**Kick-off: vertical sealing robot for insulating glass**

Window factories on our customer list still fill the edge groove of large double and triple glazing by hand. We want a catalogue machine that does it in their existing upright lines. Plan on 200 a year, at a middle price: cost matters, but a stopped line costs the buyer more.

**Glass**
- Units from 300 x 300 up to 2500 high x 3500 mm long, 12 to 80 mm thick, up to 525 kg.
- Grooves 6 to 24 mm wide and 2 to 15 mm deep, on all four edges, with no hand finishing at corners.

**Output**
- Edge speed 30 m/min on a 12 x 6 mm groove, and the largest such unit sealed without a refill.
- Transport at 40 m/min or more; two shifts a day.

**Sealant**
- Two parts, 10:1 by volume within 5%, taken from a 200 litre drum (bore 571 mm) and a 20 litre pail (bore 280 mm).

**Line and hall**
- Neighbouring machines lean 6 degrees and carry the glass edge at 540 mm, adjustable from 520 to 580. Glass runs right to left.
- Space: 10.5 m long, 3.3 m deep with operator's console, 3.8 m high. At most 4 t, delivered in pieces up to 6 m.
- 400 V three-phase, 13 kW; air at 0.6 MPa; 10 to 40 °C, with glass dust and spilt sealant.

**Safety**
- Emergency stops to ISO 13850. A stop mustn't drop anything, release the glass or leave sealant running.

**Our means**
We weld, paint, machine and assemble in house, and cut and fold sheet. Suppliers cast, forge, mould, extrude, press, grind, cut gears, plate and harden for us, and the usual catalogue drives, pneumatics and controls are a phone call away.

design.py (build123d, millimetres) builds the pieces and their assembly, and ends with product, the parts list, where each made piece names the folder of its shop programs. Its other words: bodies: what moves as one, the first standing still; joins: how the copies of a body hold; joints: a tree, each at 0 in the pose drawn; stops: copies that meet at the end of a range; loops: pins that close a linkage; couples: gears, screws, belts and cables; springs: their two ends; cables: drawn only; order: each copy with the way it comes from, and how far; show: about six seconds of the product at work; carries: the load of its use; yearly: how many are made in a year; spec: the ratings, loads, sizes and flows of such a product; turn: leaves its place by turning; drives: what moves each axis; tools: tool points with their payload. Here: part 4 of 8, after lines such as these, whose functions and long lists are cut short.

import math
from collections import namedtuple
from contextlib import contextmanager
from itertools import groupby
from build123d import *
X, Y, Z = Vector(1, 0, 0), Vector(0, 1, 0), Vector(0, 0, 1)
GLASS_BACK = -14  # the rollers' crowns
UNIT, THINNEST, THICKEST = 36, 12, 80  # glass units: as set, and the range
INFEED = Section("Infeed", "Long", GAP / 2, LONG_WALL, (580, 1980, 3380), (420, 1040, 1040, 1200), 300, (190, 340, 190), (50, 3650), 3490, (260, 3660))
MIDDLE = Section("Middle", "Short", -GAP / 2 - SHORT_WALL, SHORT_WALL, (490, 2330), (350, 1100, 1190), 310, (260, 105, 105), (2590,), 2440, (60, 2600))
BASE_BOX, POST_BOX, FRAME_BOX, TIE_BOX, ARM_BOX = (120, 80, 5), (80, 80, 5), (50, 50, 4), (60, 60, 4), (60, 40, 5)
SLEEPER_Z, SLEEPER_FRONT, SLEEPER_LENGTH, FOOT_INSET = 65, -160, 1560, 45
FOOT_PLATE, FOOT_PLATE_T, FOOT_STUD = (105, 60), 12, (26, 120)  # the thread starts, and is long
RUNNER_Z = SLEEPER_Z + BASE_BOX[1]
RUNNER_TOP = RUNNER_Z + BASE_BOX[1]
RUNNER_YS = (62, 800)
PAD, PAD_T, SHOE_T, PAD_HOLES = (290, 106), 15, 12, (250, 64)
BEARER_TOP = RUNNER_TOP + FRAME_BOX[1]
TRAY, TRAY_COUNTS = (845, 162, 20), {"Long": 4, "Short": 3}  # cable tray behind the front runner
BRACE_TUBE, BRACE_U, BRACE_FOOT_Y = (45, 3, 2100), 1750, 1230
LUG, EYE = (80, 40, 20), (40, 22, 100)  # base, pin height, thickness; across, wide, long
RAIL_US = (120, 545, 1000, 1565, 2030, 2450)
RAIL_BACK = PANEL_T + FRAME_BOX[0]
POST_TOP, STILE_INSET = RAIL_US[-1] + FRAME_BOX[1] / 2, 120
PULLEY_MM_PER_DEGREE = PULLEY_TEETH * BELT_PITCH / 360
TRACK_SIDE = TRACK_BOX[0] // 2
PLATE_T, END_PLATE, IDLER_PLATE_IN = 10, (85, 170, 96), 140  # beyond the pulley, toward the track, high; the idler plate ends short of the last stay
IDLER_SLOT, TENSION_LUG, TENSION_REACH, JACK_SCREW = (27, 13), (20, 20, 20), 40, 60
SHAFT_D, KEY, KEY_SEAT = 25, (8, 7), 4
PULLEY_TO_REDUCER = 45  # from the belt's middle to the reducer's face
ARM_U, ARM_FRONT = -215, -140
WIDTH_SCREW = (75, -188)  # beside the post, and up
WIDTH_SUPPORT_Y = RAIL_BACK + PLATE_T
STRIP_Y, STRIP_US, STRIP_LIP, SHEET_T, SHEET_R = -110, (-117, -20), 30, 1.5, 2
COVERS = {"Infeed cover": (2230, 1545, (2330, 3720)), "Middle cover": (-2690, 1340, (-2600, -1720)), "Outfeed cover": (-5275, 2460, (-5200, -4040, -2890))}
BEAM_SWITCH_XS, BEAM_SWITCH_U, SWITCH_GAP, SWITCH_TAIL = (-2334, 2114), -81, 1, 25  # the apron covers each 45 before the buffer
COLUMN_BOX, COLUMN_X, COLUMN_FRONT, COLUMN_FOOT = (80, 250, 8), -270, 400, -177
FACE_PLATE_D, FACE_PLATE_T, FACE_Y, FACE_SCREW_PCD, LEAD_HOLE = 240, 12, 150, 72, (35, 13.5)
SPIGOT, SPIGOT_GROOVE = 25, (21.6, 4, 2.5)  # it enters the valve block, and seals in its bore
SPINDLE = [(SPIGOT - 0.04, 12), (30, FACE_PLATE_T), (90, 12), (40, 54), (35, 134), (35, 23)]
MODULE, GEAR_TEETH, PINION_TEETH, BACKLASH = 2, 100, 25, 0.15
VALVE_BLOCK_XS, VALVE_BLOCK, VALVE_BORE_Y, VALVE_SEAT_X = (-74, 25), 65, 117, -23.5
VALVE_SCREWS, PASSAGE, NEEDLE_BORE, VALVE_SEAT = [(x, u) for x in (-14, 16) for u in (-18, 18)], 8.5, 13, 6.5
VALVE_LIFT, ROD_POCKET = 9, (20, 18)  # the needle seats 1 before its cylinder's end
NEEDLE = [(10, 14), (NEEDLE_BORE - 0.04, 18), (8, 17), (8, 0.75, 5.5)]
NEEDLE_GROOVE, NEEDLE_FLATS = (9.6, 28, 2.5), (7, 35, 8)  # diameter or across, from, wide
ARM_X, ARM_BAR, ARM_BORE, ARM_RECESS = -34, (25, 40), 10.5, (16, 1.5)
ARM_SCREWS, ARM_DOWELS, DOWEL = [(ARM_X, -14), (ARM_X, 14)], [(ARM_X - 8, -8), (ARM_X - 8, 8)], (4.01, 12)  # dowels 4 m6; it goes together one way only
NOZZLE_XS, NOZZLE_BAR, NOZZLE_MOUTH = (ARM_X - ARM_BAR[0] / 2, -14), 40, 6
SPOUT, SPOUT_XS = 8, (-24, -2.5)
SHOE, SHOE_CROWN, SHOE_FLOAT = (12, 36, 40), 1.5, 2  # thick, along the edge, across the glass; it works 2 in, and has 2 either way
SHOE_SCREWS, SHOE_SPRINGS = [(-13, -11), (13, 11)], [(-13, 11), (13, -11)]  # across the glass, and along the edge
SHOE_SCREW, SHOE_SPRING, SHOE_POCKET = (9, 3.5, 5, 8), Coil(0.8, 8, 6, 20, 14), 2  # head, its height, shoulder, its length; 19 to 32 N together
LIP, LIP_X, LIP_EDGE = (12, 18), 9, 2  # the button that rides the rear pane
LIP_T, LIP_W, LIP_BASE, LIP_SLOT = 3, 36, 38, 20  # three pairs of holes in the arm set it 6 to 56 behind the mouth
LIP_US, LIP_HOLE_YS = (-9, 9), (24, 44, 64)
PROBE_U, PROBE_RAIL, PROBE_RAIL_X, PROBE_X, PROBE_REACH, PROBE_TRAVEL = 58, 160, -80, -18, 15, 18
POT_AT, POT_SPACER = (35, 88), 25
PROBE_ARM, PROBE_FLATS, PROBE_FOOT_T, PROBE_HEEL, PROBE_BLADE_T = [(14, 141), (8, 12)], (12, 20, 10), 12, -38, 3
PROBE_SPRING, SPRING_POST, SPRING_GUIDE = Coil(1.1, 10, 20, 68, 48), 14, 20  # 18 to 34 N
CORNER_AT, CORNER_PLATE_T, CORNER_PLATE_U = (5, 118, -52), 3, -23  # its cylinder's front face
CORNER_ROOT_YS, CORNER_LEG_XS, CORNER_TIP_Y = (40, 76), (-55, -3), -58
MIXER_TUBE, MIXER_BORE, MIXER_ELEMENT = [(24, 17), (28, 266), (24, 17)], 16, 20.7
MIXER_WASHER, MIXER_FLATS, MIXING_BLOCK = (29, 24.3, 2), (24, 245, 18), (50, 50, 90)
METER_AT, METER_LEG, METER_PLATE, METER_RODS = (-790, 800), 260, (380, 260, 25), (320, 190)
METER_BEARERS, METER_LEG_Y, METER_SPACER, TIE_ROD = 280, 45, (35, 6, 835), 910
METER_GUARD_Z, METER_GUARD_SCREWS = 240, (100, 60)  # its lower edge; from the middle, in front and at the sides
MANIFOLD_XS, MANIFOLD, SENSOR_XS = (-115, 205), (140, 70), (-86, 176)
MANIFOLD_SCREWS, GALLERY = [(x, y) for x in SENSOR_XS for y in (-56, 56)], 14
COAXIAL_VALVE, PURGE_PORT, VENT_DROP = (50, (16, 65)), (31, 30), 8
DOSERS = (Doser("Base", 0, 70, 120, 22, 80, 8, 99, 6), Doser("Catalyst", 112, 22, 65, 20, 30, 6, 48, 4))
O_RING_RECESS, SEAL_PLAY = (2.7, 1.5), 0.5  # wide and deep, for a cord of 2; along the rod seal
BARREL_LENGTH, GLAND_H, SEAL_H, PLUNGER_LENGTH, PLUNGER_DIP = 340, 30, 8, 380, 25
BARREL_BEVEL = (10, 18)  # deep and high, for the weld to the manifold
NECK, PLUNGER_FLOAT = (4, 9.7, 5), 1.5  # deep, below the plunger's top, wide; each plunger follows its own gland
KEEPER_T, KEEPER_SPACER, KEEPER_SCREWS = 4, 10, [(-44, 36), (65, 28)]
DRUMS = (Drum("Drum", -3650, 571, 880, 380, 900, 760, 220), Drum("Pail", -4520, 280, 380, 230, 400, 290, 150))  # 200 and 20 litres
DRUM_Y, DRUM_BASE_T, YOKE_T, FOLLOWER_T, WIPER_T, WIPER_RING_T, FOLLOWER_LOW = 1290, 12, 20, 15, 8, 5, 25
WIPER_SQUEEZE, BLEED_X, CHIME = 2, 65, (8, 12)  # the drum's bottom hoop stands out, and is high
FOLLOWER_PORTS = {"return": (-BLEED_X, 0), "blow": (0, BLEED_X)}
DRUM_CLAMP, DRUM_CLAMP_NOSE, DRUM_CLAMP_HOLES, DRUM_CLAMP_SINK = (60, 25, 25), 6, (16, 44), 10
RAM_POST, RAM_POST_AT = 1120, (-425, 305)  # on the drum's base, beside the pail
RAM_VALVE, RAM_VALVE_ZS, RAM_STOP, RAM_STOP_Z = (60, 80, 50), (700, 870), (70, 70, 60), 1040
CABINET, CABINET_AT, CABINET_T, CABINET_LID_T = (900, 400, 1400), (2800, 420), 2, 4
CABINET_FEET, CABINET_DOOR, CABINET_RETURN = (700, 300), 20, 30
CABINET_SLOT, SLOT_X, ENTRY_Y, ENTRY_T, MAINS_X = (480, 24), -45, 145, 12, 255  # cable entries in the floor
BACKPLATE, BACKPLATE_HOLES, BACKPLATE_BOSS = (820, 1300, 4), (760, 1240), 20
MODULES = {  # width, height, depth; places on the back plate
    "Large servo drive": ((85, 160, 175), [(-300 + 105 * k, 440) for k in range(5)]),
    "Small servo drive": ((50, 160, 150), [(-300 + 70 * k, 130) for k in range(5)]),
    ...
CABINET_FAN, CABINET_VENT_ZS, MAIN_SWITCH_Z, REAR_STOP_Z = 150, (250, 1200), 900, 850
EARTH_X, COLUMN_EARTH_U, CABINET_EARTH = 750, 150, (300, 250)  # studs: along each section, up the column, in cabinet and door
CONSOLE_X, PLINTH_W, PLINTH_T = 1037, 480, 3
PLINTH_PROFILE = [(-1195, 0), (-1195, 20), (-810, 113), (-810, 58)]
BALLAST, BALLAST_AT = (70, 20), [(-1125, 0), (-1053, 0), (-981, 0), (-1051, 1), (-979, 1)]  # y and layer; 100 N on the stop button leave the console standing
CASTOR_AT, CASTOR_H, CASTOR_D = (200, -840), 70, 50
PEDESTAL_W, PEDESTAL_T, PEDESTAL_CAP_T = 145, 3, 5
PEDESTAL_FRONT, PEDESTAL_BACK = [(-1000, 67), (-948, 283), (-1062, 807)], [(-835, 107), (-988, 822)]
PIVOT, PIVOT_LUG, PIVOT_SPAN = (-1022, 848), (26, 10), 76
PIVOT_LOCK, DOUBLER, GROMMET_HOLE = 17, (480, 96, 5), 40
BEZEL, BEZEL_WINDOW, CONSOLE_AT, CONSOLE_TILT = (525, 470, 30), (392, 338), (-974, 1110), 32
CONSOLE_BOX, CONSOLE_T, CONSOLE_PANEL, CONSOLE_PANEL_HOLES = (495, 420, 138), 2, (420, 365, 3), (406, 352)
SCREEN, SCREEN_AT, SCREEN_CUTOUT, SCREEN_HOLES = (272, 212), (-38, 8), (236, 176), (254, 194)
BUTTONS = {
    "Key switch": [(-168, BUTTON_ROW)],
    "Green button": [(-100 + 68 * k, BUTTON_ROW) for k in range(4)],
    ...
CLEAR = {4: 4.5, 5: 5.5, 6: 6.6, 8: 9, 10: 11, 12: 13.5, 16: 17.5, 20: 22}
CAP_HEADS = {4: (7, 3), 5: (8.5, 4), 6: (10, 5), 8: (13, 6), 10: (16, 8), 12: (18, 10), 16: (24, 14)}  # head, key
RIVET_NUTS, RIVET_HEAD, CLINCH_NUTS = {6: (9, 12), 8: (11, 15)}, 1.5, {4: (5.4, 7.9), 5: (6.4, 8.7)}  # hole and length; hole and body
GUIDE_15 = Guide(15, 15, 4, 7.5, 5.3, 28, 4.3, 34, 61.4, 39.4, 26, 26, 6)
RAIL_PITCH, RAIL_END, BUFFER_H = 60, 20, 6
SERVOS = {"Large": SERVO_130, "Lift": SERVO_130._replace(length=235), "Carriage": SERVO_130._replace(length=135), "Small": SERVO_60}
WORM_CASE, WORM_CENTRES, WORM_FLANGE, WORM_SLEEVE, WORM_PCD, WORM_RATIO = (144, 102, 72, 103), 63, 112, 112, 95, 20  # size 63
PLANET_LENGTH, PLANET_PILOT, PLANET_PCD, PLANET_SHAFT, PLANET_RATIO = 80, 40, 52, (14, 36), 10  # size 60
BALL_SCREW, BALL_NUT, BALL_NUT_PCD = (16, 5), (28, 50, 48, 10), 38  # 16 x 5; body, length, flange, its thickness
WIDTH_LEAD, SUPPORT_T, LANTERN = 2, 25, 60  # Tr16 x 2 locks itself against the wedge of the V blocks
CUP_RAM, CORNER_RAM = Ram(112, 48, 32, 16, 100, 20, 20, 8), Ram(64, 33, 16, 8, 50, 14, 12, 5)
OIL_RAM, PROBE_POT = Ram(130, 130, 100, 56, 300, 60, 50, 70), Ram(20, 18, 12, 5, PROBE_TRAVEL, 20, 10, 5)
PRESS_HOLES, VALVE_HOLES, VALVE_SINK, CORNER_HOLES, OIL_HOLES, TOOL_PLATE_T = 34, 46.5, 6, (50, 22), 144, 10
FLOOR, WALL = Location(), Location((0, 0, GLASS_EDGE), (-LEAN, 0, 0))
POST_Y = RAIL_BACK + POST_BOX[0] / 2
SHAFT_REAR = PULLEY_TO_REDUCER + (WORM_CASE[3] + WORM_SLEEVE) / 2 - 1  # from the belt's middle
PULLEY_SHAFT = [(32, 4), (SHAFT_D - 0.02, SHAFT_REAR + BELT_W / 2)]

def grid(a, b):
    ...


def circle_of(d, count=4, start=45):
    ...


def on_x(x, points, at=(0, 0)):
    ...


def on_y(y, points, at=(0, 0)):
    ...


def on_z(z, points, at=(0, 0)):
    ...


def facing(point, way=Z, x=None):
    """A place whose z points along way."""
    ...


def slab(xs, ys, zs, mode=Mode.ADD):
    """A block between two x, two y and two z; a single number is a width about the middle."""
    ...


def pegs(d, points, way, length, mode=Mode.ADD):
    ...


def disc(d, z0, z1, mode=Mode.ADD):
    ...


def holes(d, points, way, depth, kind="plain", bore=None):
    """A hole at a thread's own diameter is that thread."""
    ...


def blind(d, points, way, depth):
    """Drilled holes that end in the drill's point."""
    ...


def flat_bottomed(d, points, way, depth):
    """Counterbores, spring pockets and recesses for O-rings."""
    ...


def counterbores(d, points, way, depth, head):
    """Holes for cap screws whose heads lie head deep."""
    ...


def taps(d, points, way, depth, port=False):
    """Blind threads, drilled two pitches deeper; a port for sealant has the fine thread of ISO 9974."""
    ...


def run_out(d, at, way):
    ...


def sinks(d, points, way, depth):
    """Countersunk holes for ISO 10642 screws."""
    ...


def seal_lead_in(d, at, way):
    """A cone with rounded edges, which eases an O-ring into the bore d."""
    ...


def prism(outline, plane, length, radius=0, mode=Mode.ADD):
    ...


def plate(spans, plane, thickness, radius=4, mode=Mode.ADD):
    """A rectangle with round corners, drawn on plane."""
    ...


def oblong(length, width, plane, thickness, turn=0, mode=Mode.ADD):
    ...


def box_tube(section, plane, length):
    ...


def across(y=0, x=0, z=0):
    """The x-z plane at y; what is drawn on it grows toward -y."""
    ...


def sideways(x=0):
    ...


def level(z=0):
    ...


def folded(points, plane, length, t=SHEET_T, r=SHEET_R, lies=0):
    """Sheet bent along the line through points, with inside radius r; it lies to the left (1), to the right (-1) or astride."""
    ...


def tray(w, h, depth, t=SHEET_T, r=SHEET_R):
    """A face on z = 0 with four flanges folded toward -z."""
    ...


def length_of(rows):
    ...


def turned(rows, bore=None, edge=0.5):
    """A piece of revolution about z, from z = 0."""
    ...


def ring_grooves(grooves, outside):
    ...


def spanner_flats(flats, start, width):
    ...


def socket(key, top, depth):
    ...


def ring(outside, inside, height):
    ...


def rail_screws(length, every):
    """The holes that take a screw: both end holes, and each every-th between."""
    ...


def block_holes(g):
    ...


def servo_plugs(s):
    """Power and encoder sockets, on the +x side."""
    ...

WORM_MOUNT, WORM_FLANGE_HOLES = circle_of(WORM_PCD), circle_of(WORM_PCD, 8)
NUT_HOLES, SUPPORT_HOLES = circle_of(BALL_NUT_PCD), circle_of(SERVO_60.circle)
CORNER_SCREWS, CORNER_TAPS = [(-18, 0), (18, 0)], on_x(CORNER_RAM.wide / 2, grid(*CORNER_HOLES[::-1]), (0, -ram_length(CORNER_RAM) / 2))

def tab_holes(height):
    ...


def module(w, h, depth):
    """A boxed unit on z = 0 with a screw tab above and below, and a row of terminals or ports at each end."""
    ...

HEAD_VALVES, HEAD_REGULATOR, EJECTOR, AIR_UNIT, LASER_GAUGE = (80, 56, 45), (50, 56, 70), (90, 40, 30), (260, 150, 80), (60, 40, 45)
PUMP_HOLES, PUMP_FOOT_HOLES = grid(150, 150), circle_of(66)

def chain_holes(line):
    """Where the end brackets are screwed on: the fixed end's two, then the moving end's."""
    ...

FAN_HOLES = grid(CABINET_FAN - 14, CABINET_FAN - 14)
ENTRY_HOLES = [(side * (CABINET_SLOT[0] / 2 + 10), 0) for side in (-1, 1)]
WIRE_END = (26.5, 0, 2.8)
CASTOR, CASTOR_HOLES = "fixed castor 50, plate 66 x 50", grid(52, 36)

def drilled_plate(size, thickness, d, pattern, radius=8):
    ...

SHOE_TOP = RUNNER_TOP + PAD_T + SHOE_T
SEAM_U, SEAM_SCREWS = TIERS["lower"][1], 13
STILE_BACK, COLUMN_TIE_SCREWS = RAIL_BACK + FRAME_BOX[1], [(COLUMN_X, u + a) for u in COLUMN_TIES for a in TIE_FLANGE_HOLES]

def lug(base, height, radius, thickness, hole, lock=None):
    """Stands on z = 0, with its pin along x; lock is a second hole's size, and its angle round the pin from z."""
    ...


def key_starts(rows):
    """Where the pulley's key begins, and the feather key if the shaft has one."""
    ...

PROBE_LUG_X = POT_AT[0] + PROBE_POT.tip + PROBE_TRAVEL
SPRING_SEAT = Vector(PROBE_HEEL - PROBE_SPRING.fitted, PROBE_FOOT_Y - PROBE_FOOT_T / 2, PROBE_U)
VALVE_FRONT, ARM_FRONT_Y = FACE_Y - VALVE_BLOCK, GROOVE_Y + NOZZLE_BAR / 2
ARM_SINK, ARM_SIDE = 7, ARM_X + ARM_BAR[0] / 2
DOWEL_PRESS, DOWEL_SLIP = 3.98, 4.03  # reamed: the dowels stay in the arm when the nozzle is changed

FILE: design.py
def make_valve_block():
    side = (VALVE_BLOCK_XS[0], VALVE_BORE_Y, 0)
    with BuildPart() as part:
        slab(VALVE_BLOCK_XS, (VALVE_FRONT, FACE_Y), VALVE_BLOCK)
        blind(ROD_POCKET[0], [side], X, ROD_POCKET[1])
        blind(NEEDLE_BORE, [side], X, VALVE_SEAT_X - VALVE_BLOCK_XS[0])
        blind(VALVE_SEAT, [Vector(side) + X * ROD_POCKET[1]], X, -side[0] - ROD_POCKET[1])
        blind(SPIGOT, [(0, FACE_Y, 0)], -Y, SPINDLE[0][1] + 1)
        seal_lead_in(SPIGOT, (0, FACE_Y, 0), -Y)
        blind(ARM_BORE, [(0, FACE_Y, 0)], -Y, FACE_Y - VALVE_BORE_Y + VALVE_SEAT / 2)
        counterbores(6, on_y(FACE_Y, ARM_SCREWS), -Y, VALVE_BLOCK, ARM_SINK)
        blind(DOWEL_SLIP, on_y(VALVE_FRONT, ARM_DOWELS), Y, DOWEL[1] / 2 + 2)
        holes(PASSAGE, [(ARM_X, VALVE_FRONT, 0)], Y, VALVE_BORE_Y - VALVE_FRONT)
        holes(4.5, [(side[0] + ROD_POCKET[1] / 2, VALVE_FRONT, 0)], Y, VALVE_BORE_Y - VALVE_FRONT)  # weep hole
        holes(CLEAR[6], on_y(VALVE_FRONT, VALVE_SCREWS), Y, VALVE_BLOCK)
        taps(6, on_x(side[0], grid(VALVE_HOLES, VALVE_HOLES), side[1:]), X, 13)
    return part.part


def make_valve_needle():
    with BuildPart() as part:
        turned(NEEDLE)
        ring_grooves([NEEDLE_GROOVE], NEEDLE_BORE)
        spanner_flats(*NEEDLE_FLATS)
    return part.part


def make_nozzle_arm():
    with BuildPart() as part:
        slab((ARM_SIDE - ARM_BAR[0], ARM_SIDE), (ARM_FRONT_Y, VALVE_FRONT), ARM_BAR[1])
        for y, way in ((ARM_FRONT_Y, Y), (VALVE_FRONT, -Y)):
            blind(ARM_BORE, [(ARM_X, y, 0)], way, (VALVE_FRONT - ARM_FRONT_Y) / 2 + 1)
            flat_bottomed(ARM_RECESS[0], [(ARM_X, y, 0)], way, ARM_RECESS[1])
            taps(6, on_y(y, ARM_SCREWS), way, 22)
            blind(DOWEL_PRESS, on_y(y, ARM_DOWELS), way, DOWEL[1] / 2 + 2)
        taps(4, [(ARM_SIDE, y, u) for y in LIP_HOLE_YS for u in LIP_US], -X, 8)
    return part.part


def make_nozzle():
    """The origin is on the turning axis, in the middle of the groove."""
    half, front = NOZZLE_BAR / 2, NOZZLE_XS[1]
    with BuildPart() as part:
        slab(NOZZLE_XS, NOZZLE_BAR, NOZZLE_BAR)
        blind(ARM_BORE, [(ARM_X, half, 0)], -Y, half + NOZZLE_MOUTH / 2)
        blind(SPOUT, [(front, 0, 0)], -X, front - SPOUT_XS[0])
        holes(NOZZLE_MOUTH + 0.5, [(front, 0, 0)], -X, front - ARM_X)
        holes(CLEAR[6], on_y(half, ARM_SCREWS), -Y, NOZZLE_BAR)
        blind(DOWEL_SLIP, on_y(half, ARM_DOWELS), -Y, DOWEL[1] / 2 + 2)
        taps(4, on_x(front, SHOE_SCREWS), -X, 9)
        flat_bottomed(SHOE_SPRING.outer + 0.5, on_x(front, SHOE_SPRINGS), -X, front - SHOE_SPRING_X)
    return part.part


SHOE_BACK = SHOE_FLOAT - SHOE[0]
SHOE_SPRING_X, SHOE_HEAD_X = SHOE_BACK + SHOE_POCKET - SHOE_SPRING.fitted, NOZZLE_XS[1] + SHOE_SCREW[3]
SPOUT_ROWS = [(SPOUT - 0.05, SPOUT_XS[1] - SPOUT_XS[0])]


def make_nozzle_spout():
    with BuildPart() as part:
        turned(SPOUT_ROWS, [(NOZZLE_MOUTH, length_of(SPOUT_ROWS))], 0.2)
    return part.part


def make_nozzle_shoe():
    """Lies on both panes' edges and shuts the groove; it slides on the spout against two springs. z is square to the glass."""
    half, side, back = SHOE[1] / 2, SHOE_FLOAT - SHOE_CROWN, SHOE_BACK
    screws_at, springs_at = [[(-u, y) for y, u in spots] for spots in (SHOE_SCREWS, SHOE_SPRINGS)]
    with BuildPart() as part:
        with BuildSketch():
            with BuildLine():
                Polyline((side, half), (back, half), (back, -half), (side, -half))
                ThreePointArc((side, -half), (SHOE_FLOAT, 0), (side, half))
            make_face()
        extrude(amount=SHOE[2] / 2, both=True)
        holes(SPOUT, [(back, 0, 0)], X, SHOE[0], "through")
        holes(SHOE_SCREW[2] + 0.3, on_x(back, screws_at), X, SHOE[0])
        flat_bottomed(SHOE_SCREW[0] + 0.3, on_x(SHOE_FLOAT, screws_at), -X, SHOE_FLOAT - SHOE_HEAD_X)
        flat_bottomed(SHOE_SPRING.outer + 0.5, on_x(back, springs_at), X, SHOE_POCKET)
    return part.part


def make_shoe_spring():
    return ring(SHOE_SPRING.outer, SHOE_SPRING.outer - 2 * SHOE_SPRING.wire, SHOE_SPRING.fitted)


def make_shoe_screw():
    head, height, shoulder, length = SHOE_SCREW
    with BuildPart() as part:
        disc(head, 0, height)
        disc(shoulder, -length, 0)
        disc(4, -length - 7, -length)
        socket(2.5, height, 2)
    return part.part


def make_dowel():
    with BuildPart() as part:
        turned([DOWEL], edge=0.4)
    return part.part


LIP_Y = GLASS_BACK + LIP[1]


def make_lip_bracket():
    slots = LIP_HOLE_YS[0] + (UNIT - THINNEST) / 2 - LIP_SLOT / 2  # they end where the thinnest unit needs them
    with BuildPart() as part:
        folded([(ARM_SIDE, LIP_Y + LIP_BASE), (ARM_SIDE, LIP_Y), (LIP_X + LIP[0] / 2 + 2, LIP_Y)], level(-LIP_W / 2), LIP_W, LIP_T, LIP_T, lies=1)
        for u in LIP_US:
            oblong(LIP_SLOT + CLEAR[4], CLEAR[4], Plane((ARM_SIDE, slots, u), x_dir=Y, z_dir=X), LIP_T, mode=Mode.SUBTRACT)
        holes(CLEAR[4], [(LIP_X, LIP_Y, 0)], Y, LIP_T)
    return part.part


def make_lip():
    with BuildPart() as part:
        turned([LIP], edge=LIP_EDGE)
        taps(4, [(0, 0, LIP[1])], -Z, 9)
    return part.part


def make_probe_foot():
    low, high, end = PROBE_U - 18, PROBE_U + 18, PROBE_LUG_X + 10
    with BuildPart() as part:
        prism([(PROBE_HEEL, low), (end, low), (end, POT_AT[1] + 8), (PROBE_LUG_X, POT_AT[1] + 8), (PROBE_LUG_X, high), (PROBE_HEEL, high)], across(), PROBE_FOOT_T, 2)
        holes(CLEAR[4], on_y(0, block_holes(GUIDE_15), (PROBE_X, PROBE_U)), -Y, PROBE_FOOT_T)
        holes(8, [(PROBE_X, 0, PROBE_U)], -Y, PROBE_FOOT_T)
        run_out(8, (PROBE_X, -PROBE_FOOT_T, PROBE_U), Y)
        holes(CLEAR[4], [(end, -PROBE_FOOT_T / 2, POT_AT[1])], -X, 10)
        taps(4, [(PROBE_HEEL, -PROBE_FOOT_T / 2, PROBE_U)], X, 12)
    return part.part


def make_spring_post():
    seat = SPRING_SEAT.Y - FACE_Y
    with BuildPart() as part:
        slab(SPRING_POST, (seat - SPRING_POST / 2, 0), SPRING_POST)
        taps(5, [(0, 0, 0)], -Y, 10)
        holes(4, [(SPRING_POST / 2, seat, 0)], -X, SPRING_POST)
    return part.part


def make_probe_spring():
    return ring(PROBE_SPRING.outer, PROBE_SPRING.outer - 2 * PROBE_SPRING.wire, PROBE_SPRING.fitted)


def make_probe_arm():
    with BuildPart() as part:
        turned(PROBE_ARM)
        spanner_flats(*PROBE_FLATS)
        taps(5, [(0, 0, 0)], Z, 12)
    return part.part


def make_probe_blade():
    with BuildPart() as part:
        prism([(-11, -10), (PROBE_REACH - PROBE_X, -30), (PROBE_REACH - PROBE_X, -8), (6, 11), (-11, 11)], across(), PROBE_BLADE_T, 5)
        holes(CLEAR[5], [(0, 0, 0)], -Y, PROBE_BLADE_T)
    return part.part


CORNER_FOOT = CORNER_AT[0] + CORNER_RAM.tip + TOOL_PLATE_T


def make_corner_plate():
    """Waits beside the nozzle, and slides out along the next edge to shut the groove at a corner."""
    t, (_, y, u), (front, back), (left, right) = CORNER_PLATE_T, CORNER_AT, CORNER_ROOT_YS, CORNER_LEG_XS
    with BuildPart() as part:
        folded([(CORNER_FOOT + t, u - 15), (CORNER_FOOT + t, CORNER_PLATE_U), (left, CORNER_PLATE_U)], across(back), back - front, t, t, lies=1)
        slab((CORNER_FOOT, CORNER_FOOT + t), (front, y + 28), (u - 15, u + 15))
        slab((left, right), (CORNER_TIP_Y, front), (CORNER_PLATE_U - t, CORNER_PLATE_U))
        holes(CLEAR[5], on_x(CORNER_FOOT, CORNER_SCREWS, (y, u)), X, t)
    return part.part


def make_mixer_tube():
    with BuildPart() as part:
        turned(MIXER_TUBE)
        spanner_flats(*MIXER_FLATS)
        disc(MIXER_BORE, 0, length_of(MIXER_TUBE), Mode.SUBTRACT)
    return part.part


MIXING_PORT = 45


def make_mixing_block():
    w, h, length = MIXING_BLOCK
    with BuildPart() as part:
        slab(w, (0, length), h)
        taps(24, [(0, 0, 0)], Y, 18)
        run_out(24, (0, 0, 0), Y)
        taps(20, [(0, length, 0)], -Y, 18, port=True)
        holes(12.5, [(0, 0, 0)], Y, length)
        taps(20, [(0, MIXING_PORT, h / 2)], -Z, 17, port=True)
    return part.part


# ================================================================ metering unit and drum pumps
def make_metering_leg():
    with BuildPart() as part:
        box_tube(FRAME_BOX, level(), METER_LEG)
    return part.part


def make_metering_base():
    with BuildPart() as part:
        plate(METER_PLATE[:2], level(), METER_PLATE[2], 15)
        holes(20, on_z(0, grid(*METER_RODS)), Z, METER_PLATE[2])
        taps(10, on_z(METER_PLATE[2], MANIFOLD_SCREWS), -Z, 15)
    return part.part


def guard_screws(side):
    """Points and ways in, round the edge of the metering head's front (-1) or rear (1) half."""
    (w, h, t), (x, y) = METER_PLATE, METER_GUARD_SCREWS
    return [(Vector(end * x, side * h / 2, t / 2), Y * -side) for end in (-1, 1)] + [(Vector(end * w / 2, side * y, t / 2), X * -end) for end in (-1, 1)]


def make_metering_guard():
    """One of two halves that hang from the head, round the crosshead."""
    x, y, drop = METER_PLATE[0] / 2, METER_PLATE[1] / 2, METER_SPACER[2] - METER_GUARD_Z
    with BuildPart() as part:
        folded([(-x, -1), (-x, -y), (x, -y), (x, -1)], level(-drop), drop + METER_PLATE[2], lies=-1)
        for spot, way in guard_screws(-1):
            holes(CLEAR[6], [spot], -way, SHEET_T)
    return part.part


def make_metering_head():
    with BuildPart() as part:
        plate(METER_PLATE[:2], level(), METER_PLATE[2], 15)
        disc(OIL_RAM.rod + 10, 0, METER_PLATE[2], Mode.SUBTRACT)
        holes(CLEAR[20], on_z(0, grid(*METER_RODS)), Z, METER_PLATE[2])
        holes(16, on_z(0, grid(OIL_HOLES, OIL_HOLES)), Z, METER_PLATE[2])
        for spot, way in guard_screws(-1) + guard_screws(1):
            taps(6, [spot], way, 11)
    return part.part


def make_manifold():
    width, height = MANIFOLD
    with BuildPart() as part:
        slab(MANIFOLD_XS, width, (0, height))
        holes(CLEAR[10], on_z(0, MANIFOLD_SCREWS), Z, height)
        for d, end, x, way in zip(DOSERS, MANIFOLD_XS, SENSOR_XS, (X, -X)):
            for side in (Y, -Y):
                taps(20, [(d.x, -side.Y * width / 2, height / 2)], side, 18, port=True)
            taps(20, [(end, 0, height / 2)], way, 17, port=True)  # relief valve
            taps(12, [(x, 0, height)], -Z, 14, port=True)  # pressure sensor
            holes(GALLERY, [(d.x, -width / 2, height / 2)], Y, width)
            holes(GALLERY, [(d.x, 0, height)], -Z, height / 2)
            holes(GALLERY, [(end, 0, height / 2)], way, abs(d.x - end))
            holes(PASSAGE, [(x, 0, height)], -Z, height / 2)
    return part.part


def gland_screws(d):
    """They straddle the vent."""
    return circle_of(d.circle, d.count, 90 + 180 / d.count)


def barrel_rows(d):
    deep, high = BARREL_BEVEL
    return [(d.barrel - 2 * deep, high, d.barrel), (d.barrel, BARREL_LENGTH - high)]


def barrel(d):
    with BuildPart() as part:
        turned(barrel_rows(d), [(d.barrel - 2 * d.wall, BARREL_LENGTH)], 0)
        taps(d.screw, on_z(BARREL_LENGTH, gland_screws(d)), -Z, 18)
        holes(10, [(0, -d.barrel / 2, BARREL_LENGTH - VENT_DROP)], Y, d.wall + 2)  # vent, at the highest point
    return part.part


def gland_bore(d):
    (wide, deep), groove = O_RING_RECESS, SEAL_H + SEAL_PLAY
    return [(d.seal + 2 * wide, deep), (d.seal, groove - deep), (d.plunger + 0.08, GLAND_H - groove)]


def gland(d):
    with BuildPart() as part:
        turned([(d.barrel, GLAND_H)], gland_bore(d))
        holes(CLEAR[d.screw], on_z(0, gland_screws(d)), Z, GLAND_H)
    return part.part


def plunger_neck(d):
    return d.plunger - 2 * NECK[0], PLUNGER_LENGTH - NECK[1] - NECK[2], NECK[2]


def plunger(d):
    with BuildPart() as part:
        turned([(d.plunger, PLUNGER_LENGTH)], edge=1)
        ring_grooves([plunger_neck(d)], d.plunger)
    return part.part


def make_base_barrel():
    return barrel(DOSERS[0])


def make_catalyst_barrel():
    return barrel(DOSERS[1])


def make_base_gland():
    return gland(DOSERS[0])


def make_catalyst_gland():
    return gland(DOSERS[1])


def make_base_plunger():
    return plunger(DOSERS[0])


def make_catalyst_plunger():
    return plunger(DOSERS[1])


def make_metering_pillar():
    return ring(METER_SPACER[0], METER_SPACER[0] - 2 * METER_SPACER[1], METER_SPACER[2])


KEEPER_HOLES = [(x, side * y) for x, y in KEEPER_SCREWS for side in (-1, 1)]


def make_plunger_keeper():
    """One of two halves that lie loosely in the plungers' necks, and draw them back."""
    with BuildPart() as part:
        prism([(-55, 0.5), (DOSERS[1].x + 25, 0.5), (DOSERS[1].x + 25, 25), (30, 55), (-55, 55)], level(), KEEPER_T, 2)
        for d in DOSERS:
            pegs(plunger_neck(d)[0] + 2 * PLUNGER_FLOAT, [(d.x, 0, 0)], Z, KEEPER_T, Mode.SUBTRACT)
        holes(6, on_z(0, KEEPER_SCREWS), Z, KEEPER_T)
    return part.part


def make_keeper_spacer():
    return ring(12, 6.4, KEEPER_SPACER)

def make_crosshead():
    with BuildPart() as part:
        prism([(-55, -55), (30, -55), (DOSERS[1].x + 25, -25), (DOSERS[1].x + 25, 25), (30, 55), (-55, 55)], level(), METER_PLATE[2], 15)
        holes(20, [(0, 0, 0)], Z, METER_PLATE[2])
        holes(CLEAR[6], on_z(0, KEEPER_HOLES), Z, METER_PLATE[2])
    return part.part


def lift_feet(d):
    return [(side * d.span + a, b) for side in (-1, 1) for a, b in grid(124, 124)]


def yoke(d):
    end = d.span + 45
    with BuildPart() as part:
        prism([(-end, -45), (-110, -115), (110, -115), (end, -45), (end, 45), (110, 115), (-110, 115), (-end, 45)], level(), YOKE_T, 20)
        disc(100, 0, YOKE_T, Mode.SUBTRACT)
        holes(CLEAR[16], [(-d.span, 0, 0), (d.span, 0, 0)], Z, YOKE_T)
        holes(10, on_z(0, PUMP_HOLES), Z, YOKE_T)
    return part.part


def wiper_screws(d):
    return circle_of(d.bore - 70, 8, 0)


def follower(d):
    with BuildPart() as part:
        disc(d.bore - 20, 0, FOLLOWER_T)
        disc(44, 0, FOLLOWER_T, Mode.SUBTRACT)
        sinks(8, on_z(0, PUMP_FOOT_HOLES), Z, FOLLOWER_T)
        holes(8, on_z(0, wiper_screws(d)), Z, FOLLOWER_T)
        holes(12, on_z(0, [(BLEED_X, 0), *FOLLOWER_PORTS.values()]), Z, FOLLOWER_T)
    return part.part


def wiper_ring(d, outside, thickness):
    with BuildPart() as part:
        disc(outside, 0, thickness)
        disc(d.bore - 110, 0, thickness, Mode.SUBTRACT)
        holes(CLEAR[8], on_z(0, wiper_screws(d)), Z, thickness)
    return part.part


def ram_base(d):
    clamps = [spot for r in DRUM_CLAMP_HOLES for spot in circle_of(d.bore + 2 * (CHIME[0] + r))]
    return drilled_plate((2 * d.span + 180, d.bore + 120), DRUM_BASE_T, 10, lift_feet(d) + clamps, 20)


def make_drum_clamp():
    """Its heel centres the drum, and its nose holds the bottom hoop down while the follower is drawn; x = 0 is the hoop's edge."""
    (length, width, height), nose, play = DRUM_CLAMP, -DRUM_CLAMP_NOSE, 0.5
    under = CHIME[1] + play
    with BuildPart() as part:
        prism([(play, 0), (length, 0), (length, height), (nose, height), (nose, under + 2), (nose + 2, under), (play, under)], across(width / 2), width)
        counterbores(10, [(x, 0, height) for x in DRUM_CLAMP_HOLES], -Z, height, DRUM_CLAMP_SINK)
    return part.part


def make_ram_post():
    with BuildPart() as part:
        box_tube(FRAME_BOX, level(), RAM_POST)
        for size, z in [*((RAM_VALVE, z) for z in RAM_VALVE_ZS), (RAM_STOP, RAM_STOP_Z)]:
            holes(4, on_y(FRAME_BOX[1] / 2, tab_holes(size[1]), (0, z)), -Y, FRAME_BOX[2])
    return part.part


def make_ram_hand_valve():
    with BuildPart() as part:
        add(module(*RAM_VALVE))
        disc(8, 0, RAM_VALVE[2] + 50)  # lever
        with Locations((0, 0, RAM_VALVE[2] + 55)):
            Sphere(12)
    return part.part


def make_ram_stop():
    with BuildPart() as part:
        add(module(*RAM_STOP))
        disc(22, 0, RAM_STOP[2] + 12)
        disc(40, RAM_STOP[2] + 12, RAM_STOP[2] + 26)
    return part.part


def make_drum_ram_base():
    return ram_base(DRUMS[0])


def make_drum_yoke():
    return yoke(DRUMS[0])


def make_drum_follower():
    return follower(DRUMS[0])


def make_drum_wiper():
    return wiper_ring(DRUMS[0], DRUMS[0].bore + WIPER_SQUEEZE, WIPER_T)


def make_drum_wiper_ring():
    return wiper_ring(DRUMS[0], DRUMS[0].bore - 30, WIPER_RING_T)


def make_pail_ram_base():
    return ram_base(DRUMS[1])


def make_pail_yoke():
    return yoke(DRUMS[1])


def make_pail_follower():
    return follower(DRUMS[1])


def make_pail_wiper():
    return wiper_ring(DRUMS[1], DRUMS[1].bore + WIPER_SQUEEZE, WIPER_T)


def make_pail_wiper_ring():
    return wiper_ring(DRUMS[1], DRUMS[1].bore - 30, WIPER_RING_T)


# ================================================================ cabinet; the origin is under the middle of its back
CABINET_HIGH = CABINET[2] - CABINET_LID_T
FAN_SPOTS = [(side * CABINET[0] / 2, CABINET[1] / 2, z) for side, z in zip((1, -1), CABINET_VENT_ZS)]
MAIN_SWITCH_AT, AIR_UNIT_AT, CABINET_LOCK_X = (CABINET[0] / 2, 300, MAIN_SWITCH_Z), (CABINET[1] / 2, 600), 50 - CABINET[0] / 2
REAR_STOP_AT, BACKPLATE_Y = (-CABINET[0] / 2, CABINET[1] / 2, REAR_STOP_Z), CABINET_T + BACKPLATE_BOSS


def make_cabinet_shell():
    x, y = CABINET[0] / 2, CABINET[1]
    with BuildPart() as part:
        folded([(CABINET_RETURN - x, y), (-x, y), (-x, 0), (x, 0), (x, y), (x - CABINET_RETURN, y)], level(CABINET_LID_T), CABINET_HIGH - CABINET_LID_T, CABINET_T, lies=1)
        for spot, way in zip(FAN_SPOTS, (-X, X)):
            plate((CABINET_FAN - 30, CABINET_FAN - 30), Plane(spot, x_dir=Y, z_dir=way), CABINET_T, 4, Mode.SUBTRACT)
            holes(CLINCH_NUTS[4][0], on_x(spot[0], FAN_HOLES, spot[1:]), way, CABINET_T)
        holes(22.4, [MAIN_SWITCH_AT], -X, CABINET_T)
        holes(22.4, [REAR_STOP_AT], X, CABINET_T)
        holes(CLINCH_NUTS[4][0], on_x(-x, tab_holes(AIR_UNIT[1]), AIR_UNIT_AT), X, CABINET_T)
    return part.part


def make_cabinet_floor():
    y = ENTRY_Y - CABINET[1] / 2
    with BuildPart() as part:
        plate(CABINET[:2], level(), CABINET_LID_T)
        plate(CABINET_SLOT, Plane((SLOT_X, y, 0)), CABINET_LID_T, 6, Mode.SUBTRACT)
        holes(4, on_z(0, ENTRY_HOLES, (SLOT_X, y)), Z, CABINET_LID_T)
        holes(40.2, [(MAINS_X, y, 0)], Z, CABINET_LID_T)
        holes(CLEAR[8], on_z(0, grid(*CABINET_FEET)), Z, CABINET_LID_T)
    return part.part


def make_cabinet_roof():
    with BuildPart() as part:
        plate(CABINET[:2], level(), CABINET_LID_T)
    return part.part


def make_cabinet_door():
    with BuildPart() as part:
        tray(CABINET[0], CABINET[2], CABINET_DOOR, CABINET_T)
        holes(22.4, [(CABINET_LOCK_X, 0, 0)], -Z, CABINET_T)
    return part.part


def module_screws():
    return [(x, z + b) for (_, h, _), spots in MODULES.values() for x, z in spots for _, b in tab_holes(h)]


def make_back_plate():
    with BuildPart() as part:
        plate(BACKPLATE[:2], across(BACKPLATE[2]), BACKPLATE[2])
        holes(CLEAR[8], on_y(0, grid(*BACKPLATE_HOLES)), Y, BACKPLATE[2])
        holes(4, on_y(0, module_screws()), Y, BACKPLATE[2])
    return part.part


def make_back_plate_boss():
    with BuildPart() as part:
        disc(25, 0, BACKPLATE_BOSS)
        holes(8, [(0, 0, 0)], Z, BACKPLATE_BOSS)
    return part.part


# ================================================================ console
PLINTH_HOLE_Y = (PEDESTAL_FRONT[0][0] + PEDESTAL_BACK[0][0]) / 2
CAP_MIDDLE = (Vector(0, *PEDESTAL_FRONT[-1]) + Vector(0, *PEDESTAL_BACK[-1])) / 2
CAP_ALONG = Vector(0, *PEDESTAL_BACK[-1]) - Vector(0, *PEDESTAL_FRONT[-1])
CAP_UP = X.cross(CAP_ALONG).normalized()
PEDESTAL_LUG_H = (Vector(0, *PIVOT) - CAP_MIDDLE).dot(CAP_UP) - PEDESTAL_CAP_T
PLINTH_UP = X.cross(Vector(0, *PLINTH_PROFILE[2]) - Vector(0, *PLINTH_PROFILE[1])).normalized()
CONSOLE = Location((CONSOLE_X, *CONSOLE_AT), (90 - CONSOLE_TILT, 0, 0))
PIVOT_IN_BOX = (CONSOLE.inverse() * Location((CONSOLE_X, *PIVOT))).position
CONSOLE_LOCK_X, CONSOLE_CABLE_Z = 42 - CONSOLE_BOX[0] / 2, -88


def on_plinth(y):
    (y0, z0), (y1, z1) = PLINTH_PROFILE[1:3]
    return y, z0 + (z1 - z0) * (y - y0) / (y1 - y0)


def make_plinth_top():
    width = PLINTH_W - 2 * PLINTH_T
    with BuildPart() as part:
        folded(PLINTH_PROFILE, sideways(-width / 2), width, PLINTH_T, PLINTH_T, lies=-1)
        holes(GROMMET_HOLE, [(0, *on_plinth(PLINTH_HOLE_Y))], -PLINTH_UP, PLINTH_T)
    return part.part


def make_plinth_side():
    with BuildPart() as part:
        prism(PLINTH_PROFILE, sideways(), PLINTH_T)
    return part.part


def make_ballast_bar():
    with BuildPart() as part:
        slab(PLINTH_W - 2 * PLINTH_T, BALLAST[0], (0, BALLAST[1]))
    return part.part


CASTOR_SCREWS = [(side * CASTOR_AT[0] + a, b) for side in (-1, 1) for a, b in CASTOR_HOLES]


def make_castor_plate():
    return drilled_plate((PLINTH_W - 2 * PLINTH_T, 53), 6, 6, CASTOR_SCREWS, 2)


def make_pedestal_side():
    with BuildPart() as part:
        prism([on_plinth(PEDESTAL_BACK[0][0]), PEDESTAL_BACK[1], *PEDESTAL_FRONT[:0:-1], on_plinth(PEDESTAL_FRONT[0][0])], sideways(), PEDESTAL_T)
    return part.part


def pedestal_wall(line, lies):
    width = PEDESTAL_W - 2 * PEDESTAL_T
    with BuildPart() as part:
        folded([(line[0][0], line[0][1] + 1.5), *line[1:]], sideways(-width / 2), width, PEDESTAL_T, PEDESTAL_T, lies)
    return part.part


def make_pedestal_front():
    return pedestal_wall(PEDESTAL_FRONT, -1)


def make_pedestal_back():
    return pedestal_wall(PEDESTAL_BACK, 1)


def make_pedestal_cap():
    return drilled_plate((PEDESTAL_W, CAP_ALONG.length), PEDESTAL_CAP_T, GROMMET_HOLE, [(0, 0)], 2)


def make_pedestal_lug():
    return lug(62, PEDESTAL_LUG_H, PIVOT_LUG[0], PIVOT_LUG[1], 10, (6, CONSOLE_TILT + CAP_UP.get_angle(Z)))


def make_console_lug():
    return lug(56, -PIVOT_IN_BOX.Y - CONSOLE_BOX[1] / 2, PIVOT_LUG[0] - 2, PIVOT_LUG[1], CLEAR[10], (CLEAR[6], 180))


def make_console_doubler():
    return drilled_plate(DOUBLER[:2], DOUBLER[2], GROMMET_HOLE + 12, [(0, 0)], 4)


def make_console_bezel():
    with BuildPart() as part:
        tray(*BEZEL, CONSOLE_T)
        plate(BEZEL_WINDOW, level(-CONSOLE_T), CONSOLE_T, 6, Mode.SUBTRACT)
        holes(CLINCH_NUTS[4][0], on_z(0, grid(*CONSOLE_PANEL_HOLES)), -Z, CONSOLE_T)
    return part.part


def make_console_box():
    x, y, depth = CONSOLE_BOX[0] / 2, CONSOLE_BOX[1] / 2, CONSOLE_BOX[2]
    with BuildPart() as part:
        folded([(-x, y - CONSOLE_T), (-x, -y), (x, -y), (x, y - CONSOLE_T)], level(-depth), depth - CONSOLE_T, CONSOLE_T, lies=1)
        holes(GROMMET_HOLE, [(0, -y, CONSOLE_CABLE_Z)], Y, CONSOLE_T)
        slab((-x, CONSOLE_T - x), 50, (19.8 - depth, 24 - depth), Mode.SUBTRACT)  # takes the lock's tongue
    return part.part


def make_console_top():
    with BuildPart() as part:
        slab(CONSOLE_BOX[0], (-CONSOLE_T, 0), (-CONSOLE_BOX[2], -CONSOLE_T))
    return part.part


def make_console_panel():
    with BuildPart() as part:
        plate(CONSOLE_PANEL[:2], level(), CONSOLE_PANEL[2])
        plate(SCREEN_CUTOUT, Plane((*SCREEN_AT, 0)), CONSOLE_PANEL[2], 3, Mode.SUBTRACT)
        holes(CLEAR[4], on_z(0, grid(*CONSOLE_PANEL_HOLES)) + on_z(0, grid(*SCREEN_HOLES), SCREEN_AT), Z, CONSOLE_PANEL[2])
        holes(22.4, [p for spots in BUTTONS.values() for p in on_z(0, spots)], Z, CONSOLE_PANEL[2])
    return part.part


def make_console_door():
    return drilled_plate(CONSOLE_BOX[:2], CONSOLE_T, 22.4, [(CONSOLE_LOCK_X, 0)], 4)


# ================================================================ layout: each call places copies and adds their step to the order
AT, BODIES, JOINS = {}, {"frame": []}, []
JOINTS, STOPS, COUPLES, LOOPS, DRIVES, SPRINGS = [], [], [], [], [], []
FRAMES, RIDERS, STEPS = [FLOOR], ["frame"], [[]]
PORTS = {}  # where the cables and hoses end: body, point, way out
HERE = (0, 0, 0)


def placed(place):
    return FRAMES[-1] * (place if isinstance(place, Location) else Location(place))


def point(p):
    return [round(c, 5) for c in placed(p).position]


def heading(way):
    return [round(c, 7) for c in placed(way).position - FRAMES[-1].position]


@contextmanager
def stacked(stack, item):
    stack.append(item)
    yield
    stack.pop()


def within(place):
    return stacked(FRAMES, placed(place))


def riding(body):
    return stacked(RIDERS, body)


def lay(name, places, body=None):
    places = places if isinstance(places, list) else [places]
    first = len(AT.setdefault(name, []))
    AT[name] += [placed(p) for p in places]
    names = [f"{name}-{first + k + 1}" for k in range(len(places))]
    BODIES.setdefault(body or RIDERS[-1], []).extend(names)
    return names


def step(names, way=None, travel=100, **how):
    """way is the side that the copies come from, or a list of moves from their place outward."""
    if isinstance(way, list):
        how["path"] = [heading(move) for move in way]
    elif way:
        how.update({"from": heading(way), "travel": travel})
    STEPS[-1].append({"put": list(names), **how})
    return names


def put(name, places, way=None, travel=100, body=None, **how):
    return step(lay(name, places, body), way, travel, **how)


def unit(parts, way=None, travel=100):
    """The parts of one bought unit, each (name, place[, body]), in one step."""
    return step([lay(*part)[0] for part in parts], way, travel)


@contextmanager
def group(name, way, travel=100):
    steps = []
    with stacked(STEPS, steps):
        yield
    STEPS[-1].append({"group": name, "steps": steps})
    step([f"@{name}"], way, travel)


def join(firsts, seconds, how="weld"):
    """Pairs the two lists off; a single copy is joined to each of the other list."""
    count = max(len(firsts), len(seconds))
    JOINS.extend([firsts[k % len(firsts)], seconds[k % len(seconds)], how] for k in range(count))
    return firsts


def weld(name, places, onto, way, travel=100):
    return join(put(name, places, way, travel), onto)


def screws(d, length, points, way, kind="Cap", then=None, **how):
    """way is the side of the heads; then is a further move outward. Screws in what moves or turns go in with medium threadlocker."""
    return put(f"{kind} screw M{d}x{length}", [facing(p, way) for p in points], [way * (length + 5), then] if then else way, length + 5, **how)


def rivet_nuts(d, points, way, tubes):
    """way is the side of the heads."""
    join(put(f"Rivet nut M{d}", [facing(p, way) for p in points], way, 20), tubes, "crimp")


def clinch_nuts(d, points, way, sheet):
    """way is the side of their bodies, away from the screws' heads."""
    join(put(f"Clinch nut M{d}", [facing(p, way) for p in points], way, 10), sheet, "press")


def joint(name, kind, on, at, axis, span=None, **words):
    JOINTS.append({"name": name, "type": kind, "on": on, "moves": name, "at": point(at), "axis": heading(axis), **words})
    if span:
        JOINTS[-1]["range"] = list(span)


def stop(name, at, first, second):
    STOPS.append({"joint": name, "at": at, "between": [first, second]})


def couple(follows, leader, first, second, **words):
    COUPLES.append({"follows": follows, "drive": leader, "between": [first, second], **words})


def drive(name, motor, rated, speed, overload=3, **words):
    DRIVES.append({"joint": name, "by": motor, "rated": round(rated), "peak": round(overload * rated), "speed": round(speed), **words})


def port(name, at, way, body=None):
    PORTS[name] = (body or RIDERS[-1], placed(at).position, Vector(heading(way)))


# ================================================================ units that come back in several places
LARGE_TORQUE, CARRIAGE_TORQUE, SMALL_TORQUE, SERVO_RPM, AIR_MPA, OIL_MPA = 4.8, 3.2, 1.3, 3000, 0.6, 10
PULLEY_TORQUE, PULLEY_SPEED = 0.8 * WORM_RATIO * LARGE_TORQUE, 6 * SERVO_RPM / WORM_RATIO
BELT_FORCE, BELT_SPEED = 1000 * PULLEY_TORQUE / math.degrees(PULLEY_MM_PER_DEGREE), PULLEY_SPEED * PULLEY_MM_PER_DEGREE
BELT_PEAK, WORM_PEAK = 1800, 130  # the drives' torque limits: N on ten clamped teeth, and N m on a size 63 worm wheel
SCREW_FORCE, SCREW_SPEED = 0.9 * 2000 * math.pi * SMALL_TORQUE / BALL_SCREW[1], SERVO_RPM / 60 * BALL_SCREW[1]
WIDTH_FORCE, WIDTH_SPEED = 0.22 * 2000 * math.pi * SMALL_TORQUE / WIDTH_LEAD, 600 / 60 * WIDTH_LEAD  # the bronze nut bears 600 rpm
TURN_RATIO = PLANET_RATIO * GEAR_TEETH / PINION_TEETH


def servo(name, kind, place, rotor, length):
    """A motor, bolted on by its flange."""
    size = SERVOS[kind]
    with within(place):
        motor = unit([(f"{kind} servo case", HERE), (f"{kind} servo rotor", HERE, rotor)], -Z, size.stub + 10)
        screws(size.screw, length, on_z(-size.thick, circle_of(size.circle)), -Z)
        for lead, spot in zip(("power", "encoder"), servo_plugs(size)):
            port(f"{name} {lead}", spot, X)
    return motor


def worm_drive(name, body, centre, way, axis, motor_way, plugs, kind="Large", ring=0, rows=PULLEY_SHAFT):
    """Reducer and servo on a plate, with shaft and pulley; way leads from the pulley to the reducer."""
    middle, rotor = Vector(centre) + way * (PULLEY_TO_REDUCER + WORM_CASE[3] / 2), f"{name} rotor"
    case_at = facing(middle, motor_way.cross(Z), motor_way)
    motor_at = facing(middle + motor_way * WORM_FLANGE - Z * WORM_CENTRES, -motor_way, plugs)
    with group(f"{name} gearmotor", way, 150):
        _, wheel, worm = unit([("Worm reducer case", case_at), ("Worm wheel", case_at, body), ("Worm", motor_at, rotor)])
        motor = servo(name, kind, motor_at, rotor, 25)
    with within(facing(centre, way, motor_way)):
        screws(8, ring + 25, on_z(PULLEY_TO_REDUCER - ring - PLATE_T, WORM_MOUNT), -Z, "Countersunk")
        with riding(body):
            start = SHAFT_REAR - length_of(rows)
            with group(f"{name} shaft", -Z, 180):
                shaft = put("Pulley shaft" if rows is PULLEY_SHAFT else "Conveyor shaft", (0, 0, start))
                for key, (z, _) in zip(("Pulley key", "Feather key"), key_starts(rows)):
                    join(put(key, (SHAFT_D / 2 - KEY_SEAT, 0, start + z), X, 20), shaft, "press")
                pulley = put("Drive pulley", HERE, Z, 180)
            put("Shaft washer", (0, 0, SHAFT_REAR + 1), Z, 20)
            screws(8, 20, [(0, 0, SHAFT_REAR + 4)], Z)
    joint(body, "hinge", "frame", centre, axis)
    joint(rotor, "hinge", "frame", motor_at.position, motor_way)
    couple(rotor, body, worm, wheel, ratio=WORM_RATIO, unit=True)
    return motor, shaft[0], pulley[0]


def tension_lug(place, onto, face=PULLEY_TO_REDUCER):
    weld("Tension lug", place * facing((-TENSION_REACH, 0, face + TENSION_LUG[1] / 2), X), onto, Plane(place).z_dir, 30)


def idler(name, on, place, axis, face=PULLEY_TO_REDUCER):
    """An idler in the slot of a plate whose outer face is at z = face; a jack screw pushes it along x."""
    with within(place):
        if face > TRACK_SIDE + PLATE_T:
            put("Idler spacer", (0, 0, TRACK_SIDE), -Z, 30)
        _, wheel = unit([("Idler hub", HERE), ("Idler pulley", HERE, name)], -Z, 40)
        put("Washer M12", (0, 0, face), Z, 20)
        screws(12, face + 5, [(0, 0, face + 2.5)], Z)
        z = face + TENSION_LUG[1] / 2
        put("Jack screw", facing((-JACK_SCREW - CAP_HEADS[12][0] / 2, 0, z), -X), -X, JACK_SCREW + 5)
        put("Thin nut M8", facing((-TENSION_REACH - TENSION_LUG[2] / 2, 0, z), -X), -X, 25)
    joint(name, "hinge", on, place.position, axis)
    return wheel


def rail(name, g, place, length, every, screw, blocks, buffer=None):
    """A rail with its blocks, each (x, body); buffer is the length of the screws that hold its end stops."""
    spots, size = rail_screws(length, every), g.screw * 5 - 5
    with within(place):
        parts = unit([(name, HERE), *[(f"Guide block {size}", (x, 0, 0), body) for x, body in blocks]], Z, 60)
        free = spots[1:-1] if buffer else spots
        for (middle, _), block in zip(blocks, parts[1:]):
            covered = [x for x in free if abs(x - middle) < (g.long + g.head) / 2]
            if covered:
                away = -X if any(0 < x - middle < 2 * g.long for x, _ in blocks) else X
                screws(g.screw, screw, [(x, 0, g.height - g.sink) for x in covered], Z, aside={block: heading(away * (g.long + g.head))})
            free = [x for x in free if x not in covered]
        screws(g.screw, screw, [(x, 0, g.height - g.sink) for x in free], Z)
        if buffer:
            parts += put(f"Rail buffer {size}", [(x, 0, g.height) for x in (spots[0], spots[-1])], Z, 30)
            screws(g.screw, buffer, [(x, 0, g.height + BUFFER_H) for x in (spots[0], spots[-1])], Z)
    return parts


def ram(name, barrel, rod, r, place, out=0, way=None, travel=100):
    """A cylinder whose rod is drawn out by out and rides on the body name."""
    with within(place):
        parts = unit([(barrel, HERE), (rod, (0, 0, out), name)], way, travel)
    return parts


def ram_joint(name, on, parts, r, place, out=0, speed=300, mpa=AIR_MPA, count=1, seat=None, **words):
    """seat is the pair that meets as drawn, before the cylinder's own end."""
    span = (-out, 0 if seat else r.stroke - out)
    with within(place):
        joint(name, "slide", on, HERE, Z, span)
    for at, pair in zip(span, (parts, seat or parts)):
        stop(name, at, *pair)
    if speed:
        drive(name, parts, count * mpa * math.pi * (r.bore**2 - (r.rod**2 if mpa == AIR_MPA else 0)) / 4, speed, 1, **words)


def screw_support(name, body, driven):
    """Bearing unit of a ball or lead screw, with coupling and servo if it is the driven one."""
    _, ring = unit([("Screw support", HERE), ("Screw support ring", HERE, body)], Z, 70)
    if not driven:
        screws(5, 35, on_z(SUPPORT_T, SUPPORT_HOLES), Z)
        return ring, None, None
    coupling = put("Coupling", HERE, Z, 40, body)
    put("Motor lantern", (0, 0, SUPPORT_T), Z, 70)
    motor = servo(name, "Small", facing((0, 0, SUPPORT_T + LANTERN), -Z), body, 100)
    join(coupling, motor[1:], "clamp")
    return ring, coupling, motor


def boxed(name, size, place):
    """A boxed unit, screwed on by its two tabs."""
    with within(place):
        put(name, HERE, Z, 60)
        screws(4, 10, on_z(3, tab_holes(size[1])), Z)
        port(name, (0, size[1] / 2, size[2] / 2), Y)


def lay_chain(name, line, place, body, move, bracket, length, kind):
    """A cable chain, screwed on at both ends; bracket is the thickness of what its moving end hangs on, by screws of that length and kind."""
    with within(place):
        fixed, moving = chain_holes(line)
        unit([(name, HERE), ("Chain end", (*moving[0][:2], 0), body)], [move])
        screws(5, 8, [Vector(p) + Y * 3 for p in fixed], Y, "Button")
        with riding(body):
            screws(5, length, [Vector(p) + Y * bracket for p in moving], Y, kind)


def sensor(name, kind, place, tail, travel=60):
    with within(place):
        put(kind, HERE, Z, travel)
        port(name, (0, 0, tail), Z)


def passing_switch(name, place):
    """A proximity switch that its target passes sideways, so that the axis can brake beyond it."""
    with within(place):
        put("Travel switch", HERE, Z, 40)
        port(name, (0, 0, -SWITCH_TAIL), -Z)


def earth(name, place, onto):
    """A stud of its own for a green and yellow lead, which leaves along x."""
    with within(place):
        weld("Earth stud", HERE, onto, Z, 20)
        put("Ring terminal", (0, 0, 1), Z, 20)
        put("Earth nut", (0, 0, 2), Z, 20)
        port(f"{name} earth", Vector(WIRE_END) + Z, X)


# ================================================================ bases and walls
def post_xs(s):
    return [s.left + x for x in s.posts]


def lay_base(s):
    """Returns the front and the rear runner."""
    xs, z, wall = post_xs(s), SLEEPER_Z + BASE_BOX[1] / 2, BASE_BOX[2]
    sleepers = put("Sleeper", [(x, SLEEPER_FRONT, z) for x in xs], Z)
    for y, way in ((FOOT_INSET, -Y), (SLEEPER_LENGTH - FOOT_INSET, Y)):
        weld("Foot plate", [(x, SLEEPER_FRONT + y, SLEEPER_Z + wall) for x in xs], sleepers, way)
    runners = put(f"{s.kind} runner", [(s.left + s.runner[0], y, z + BASE_BOX[1]) for y in RUNNER_YS], Z)
    for runner_copy in runners:
        join(sleepers, [runner_copy])
    weld("Cable tray", [(s.left + s.runner[0] + 3 + k * TRAY[0], RUNNER_YS[0] + BASE_BOX[0] / 2, RUNNER_Z) for k in range(TRAY_COUNTS[s.kind])], runners[:1], Z)
    weld("Post pad", [(x, RUNNER_YS[0], RUNNER_TOP) for x in xs], runners[:1], Z)
    weld("Brace lug", [(x + EYE[1] / 2, BRACE_FOOT_Y, RUNNER_Z) for x in xs], sleepers, Z)
    weld("Cover bracket", [(x, 0, 0) for x in COVERS[f"{s.name} cover"][2]], runners[:1], Z)
    feet = [(x, SLEEPER_FRONT + y) for x in xs for y in (FOOT_INSET, SLEEPER_LENGTH - FOOT_INSET)]
    put("Nut M20", on_z(SLEEPER_Z - 18, feet), -Z, 30)
    put("Levelling foot", on_z(0, feet), -Z, 150)
    put("Washer M20", on_z(SLEEPER_Z + wall + FOOT_PLATE_T, feet), Z, 100)
    put("Nut M20", on_z(SLEEPER_Z + wall + FOOT_PLATE_T + 3, feet), Z, 100)
    earth(s.name, facing((s.left + EARTH_X, RUNNER_YS[1], RUNNER_TOP), Z, -Y), runners[1:])
    return runners


def lay_bearers(xs, runners, nut_ys=()):
    bearers = weld("Bearer", [(x, RUNNER_YS[0], RUNNER_TOP + FRAME_BOX[1] / 2) for x in xs], runners[:1], Z)
    for y in nut_ys:
        rivet_nuts(8, [(x, y, BEARER_TOP) for x in xs], Z, bearers)
    return join(bearers, runners[1:])


def lay_wall_frame(s):
    xs = post_xs(s)
    with group(f"{s.name} wall frame", Z, 300):
        shoes = put("Post shoe", [(x, RUNNER_YS[0], RUNNER_TOP + PAD_T) for x in xs])
        with within(WALL):
            posts = weld("Post", [(x, POST_Y, 0) for x in xs], shoes, Z)
            last = {INFEED: "Gauge stile", MIDDLE: "Column stile"}.get(s, "Wall stile")
            rails = [put(f"{s.kind} {'seam' if u == SEAM_U else 'wall'} rail", (s.left, RAIL_BACK - FRAME_BOX[0] / 2, u), -Y) for u in RAIL_US]
            stiles = [put(name, (s.left + x, RAIL_BACK + FRAME_BOX[1] / 2, 0), Y)[0] for name, x in (("Wall stile", STILE_INSET), (last, COLUMN_X - s.left if s is MIDDLE else s.length - STILE_INSET))]
            for rail_copy in rails:
                join(posts + stiles, rail_copy)
            if s is MIDDLE:
                rivet_nuts(8, on_y(STILE_BACK, COLUMN_TIE_SCREWS), Y, stiles[1:])
            weld("Stay pad", [(x, RAIL_BACK, 0) for x in xs], posts, -Y)
            weld("Brace lug", [facing((x + EYE[1] / 2, POST_Y + POST_BOX[1] / 2, BRACE_U), Y) for x in xs], posts, Y)
            weld("Track arm", [(x, 0, ARM_U - ARM_BOX[1] / 2) for x in xs], posts, -Y)
            weld("Screw plate", [(x + WIDTH_SCREW[0], WIDTH_SUPPORT_Y, WIDTH_SCREW[1]) for x in xs], posts, X)
    screws(12, 25, [p for x in xs for p in on_z(SHOE_TOP, grid(*PAD_HOLES), (x, RUNNER_YS[0]))], Z)
    for x in xs:
        lay_brace(x)
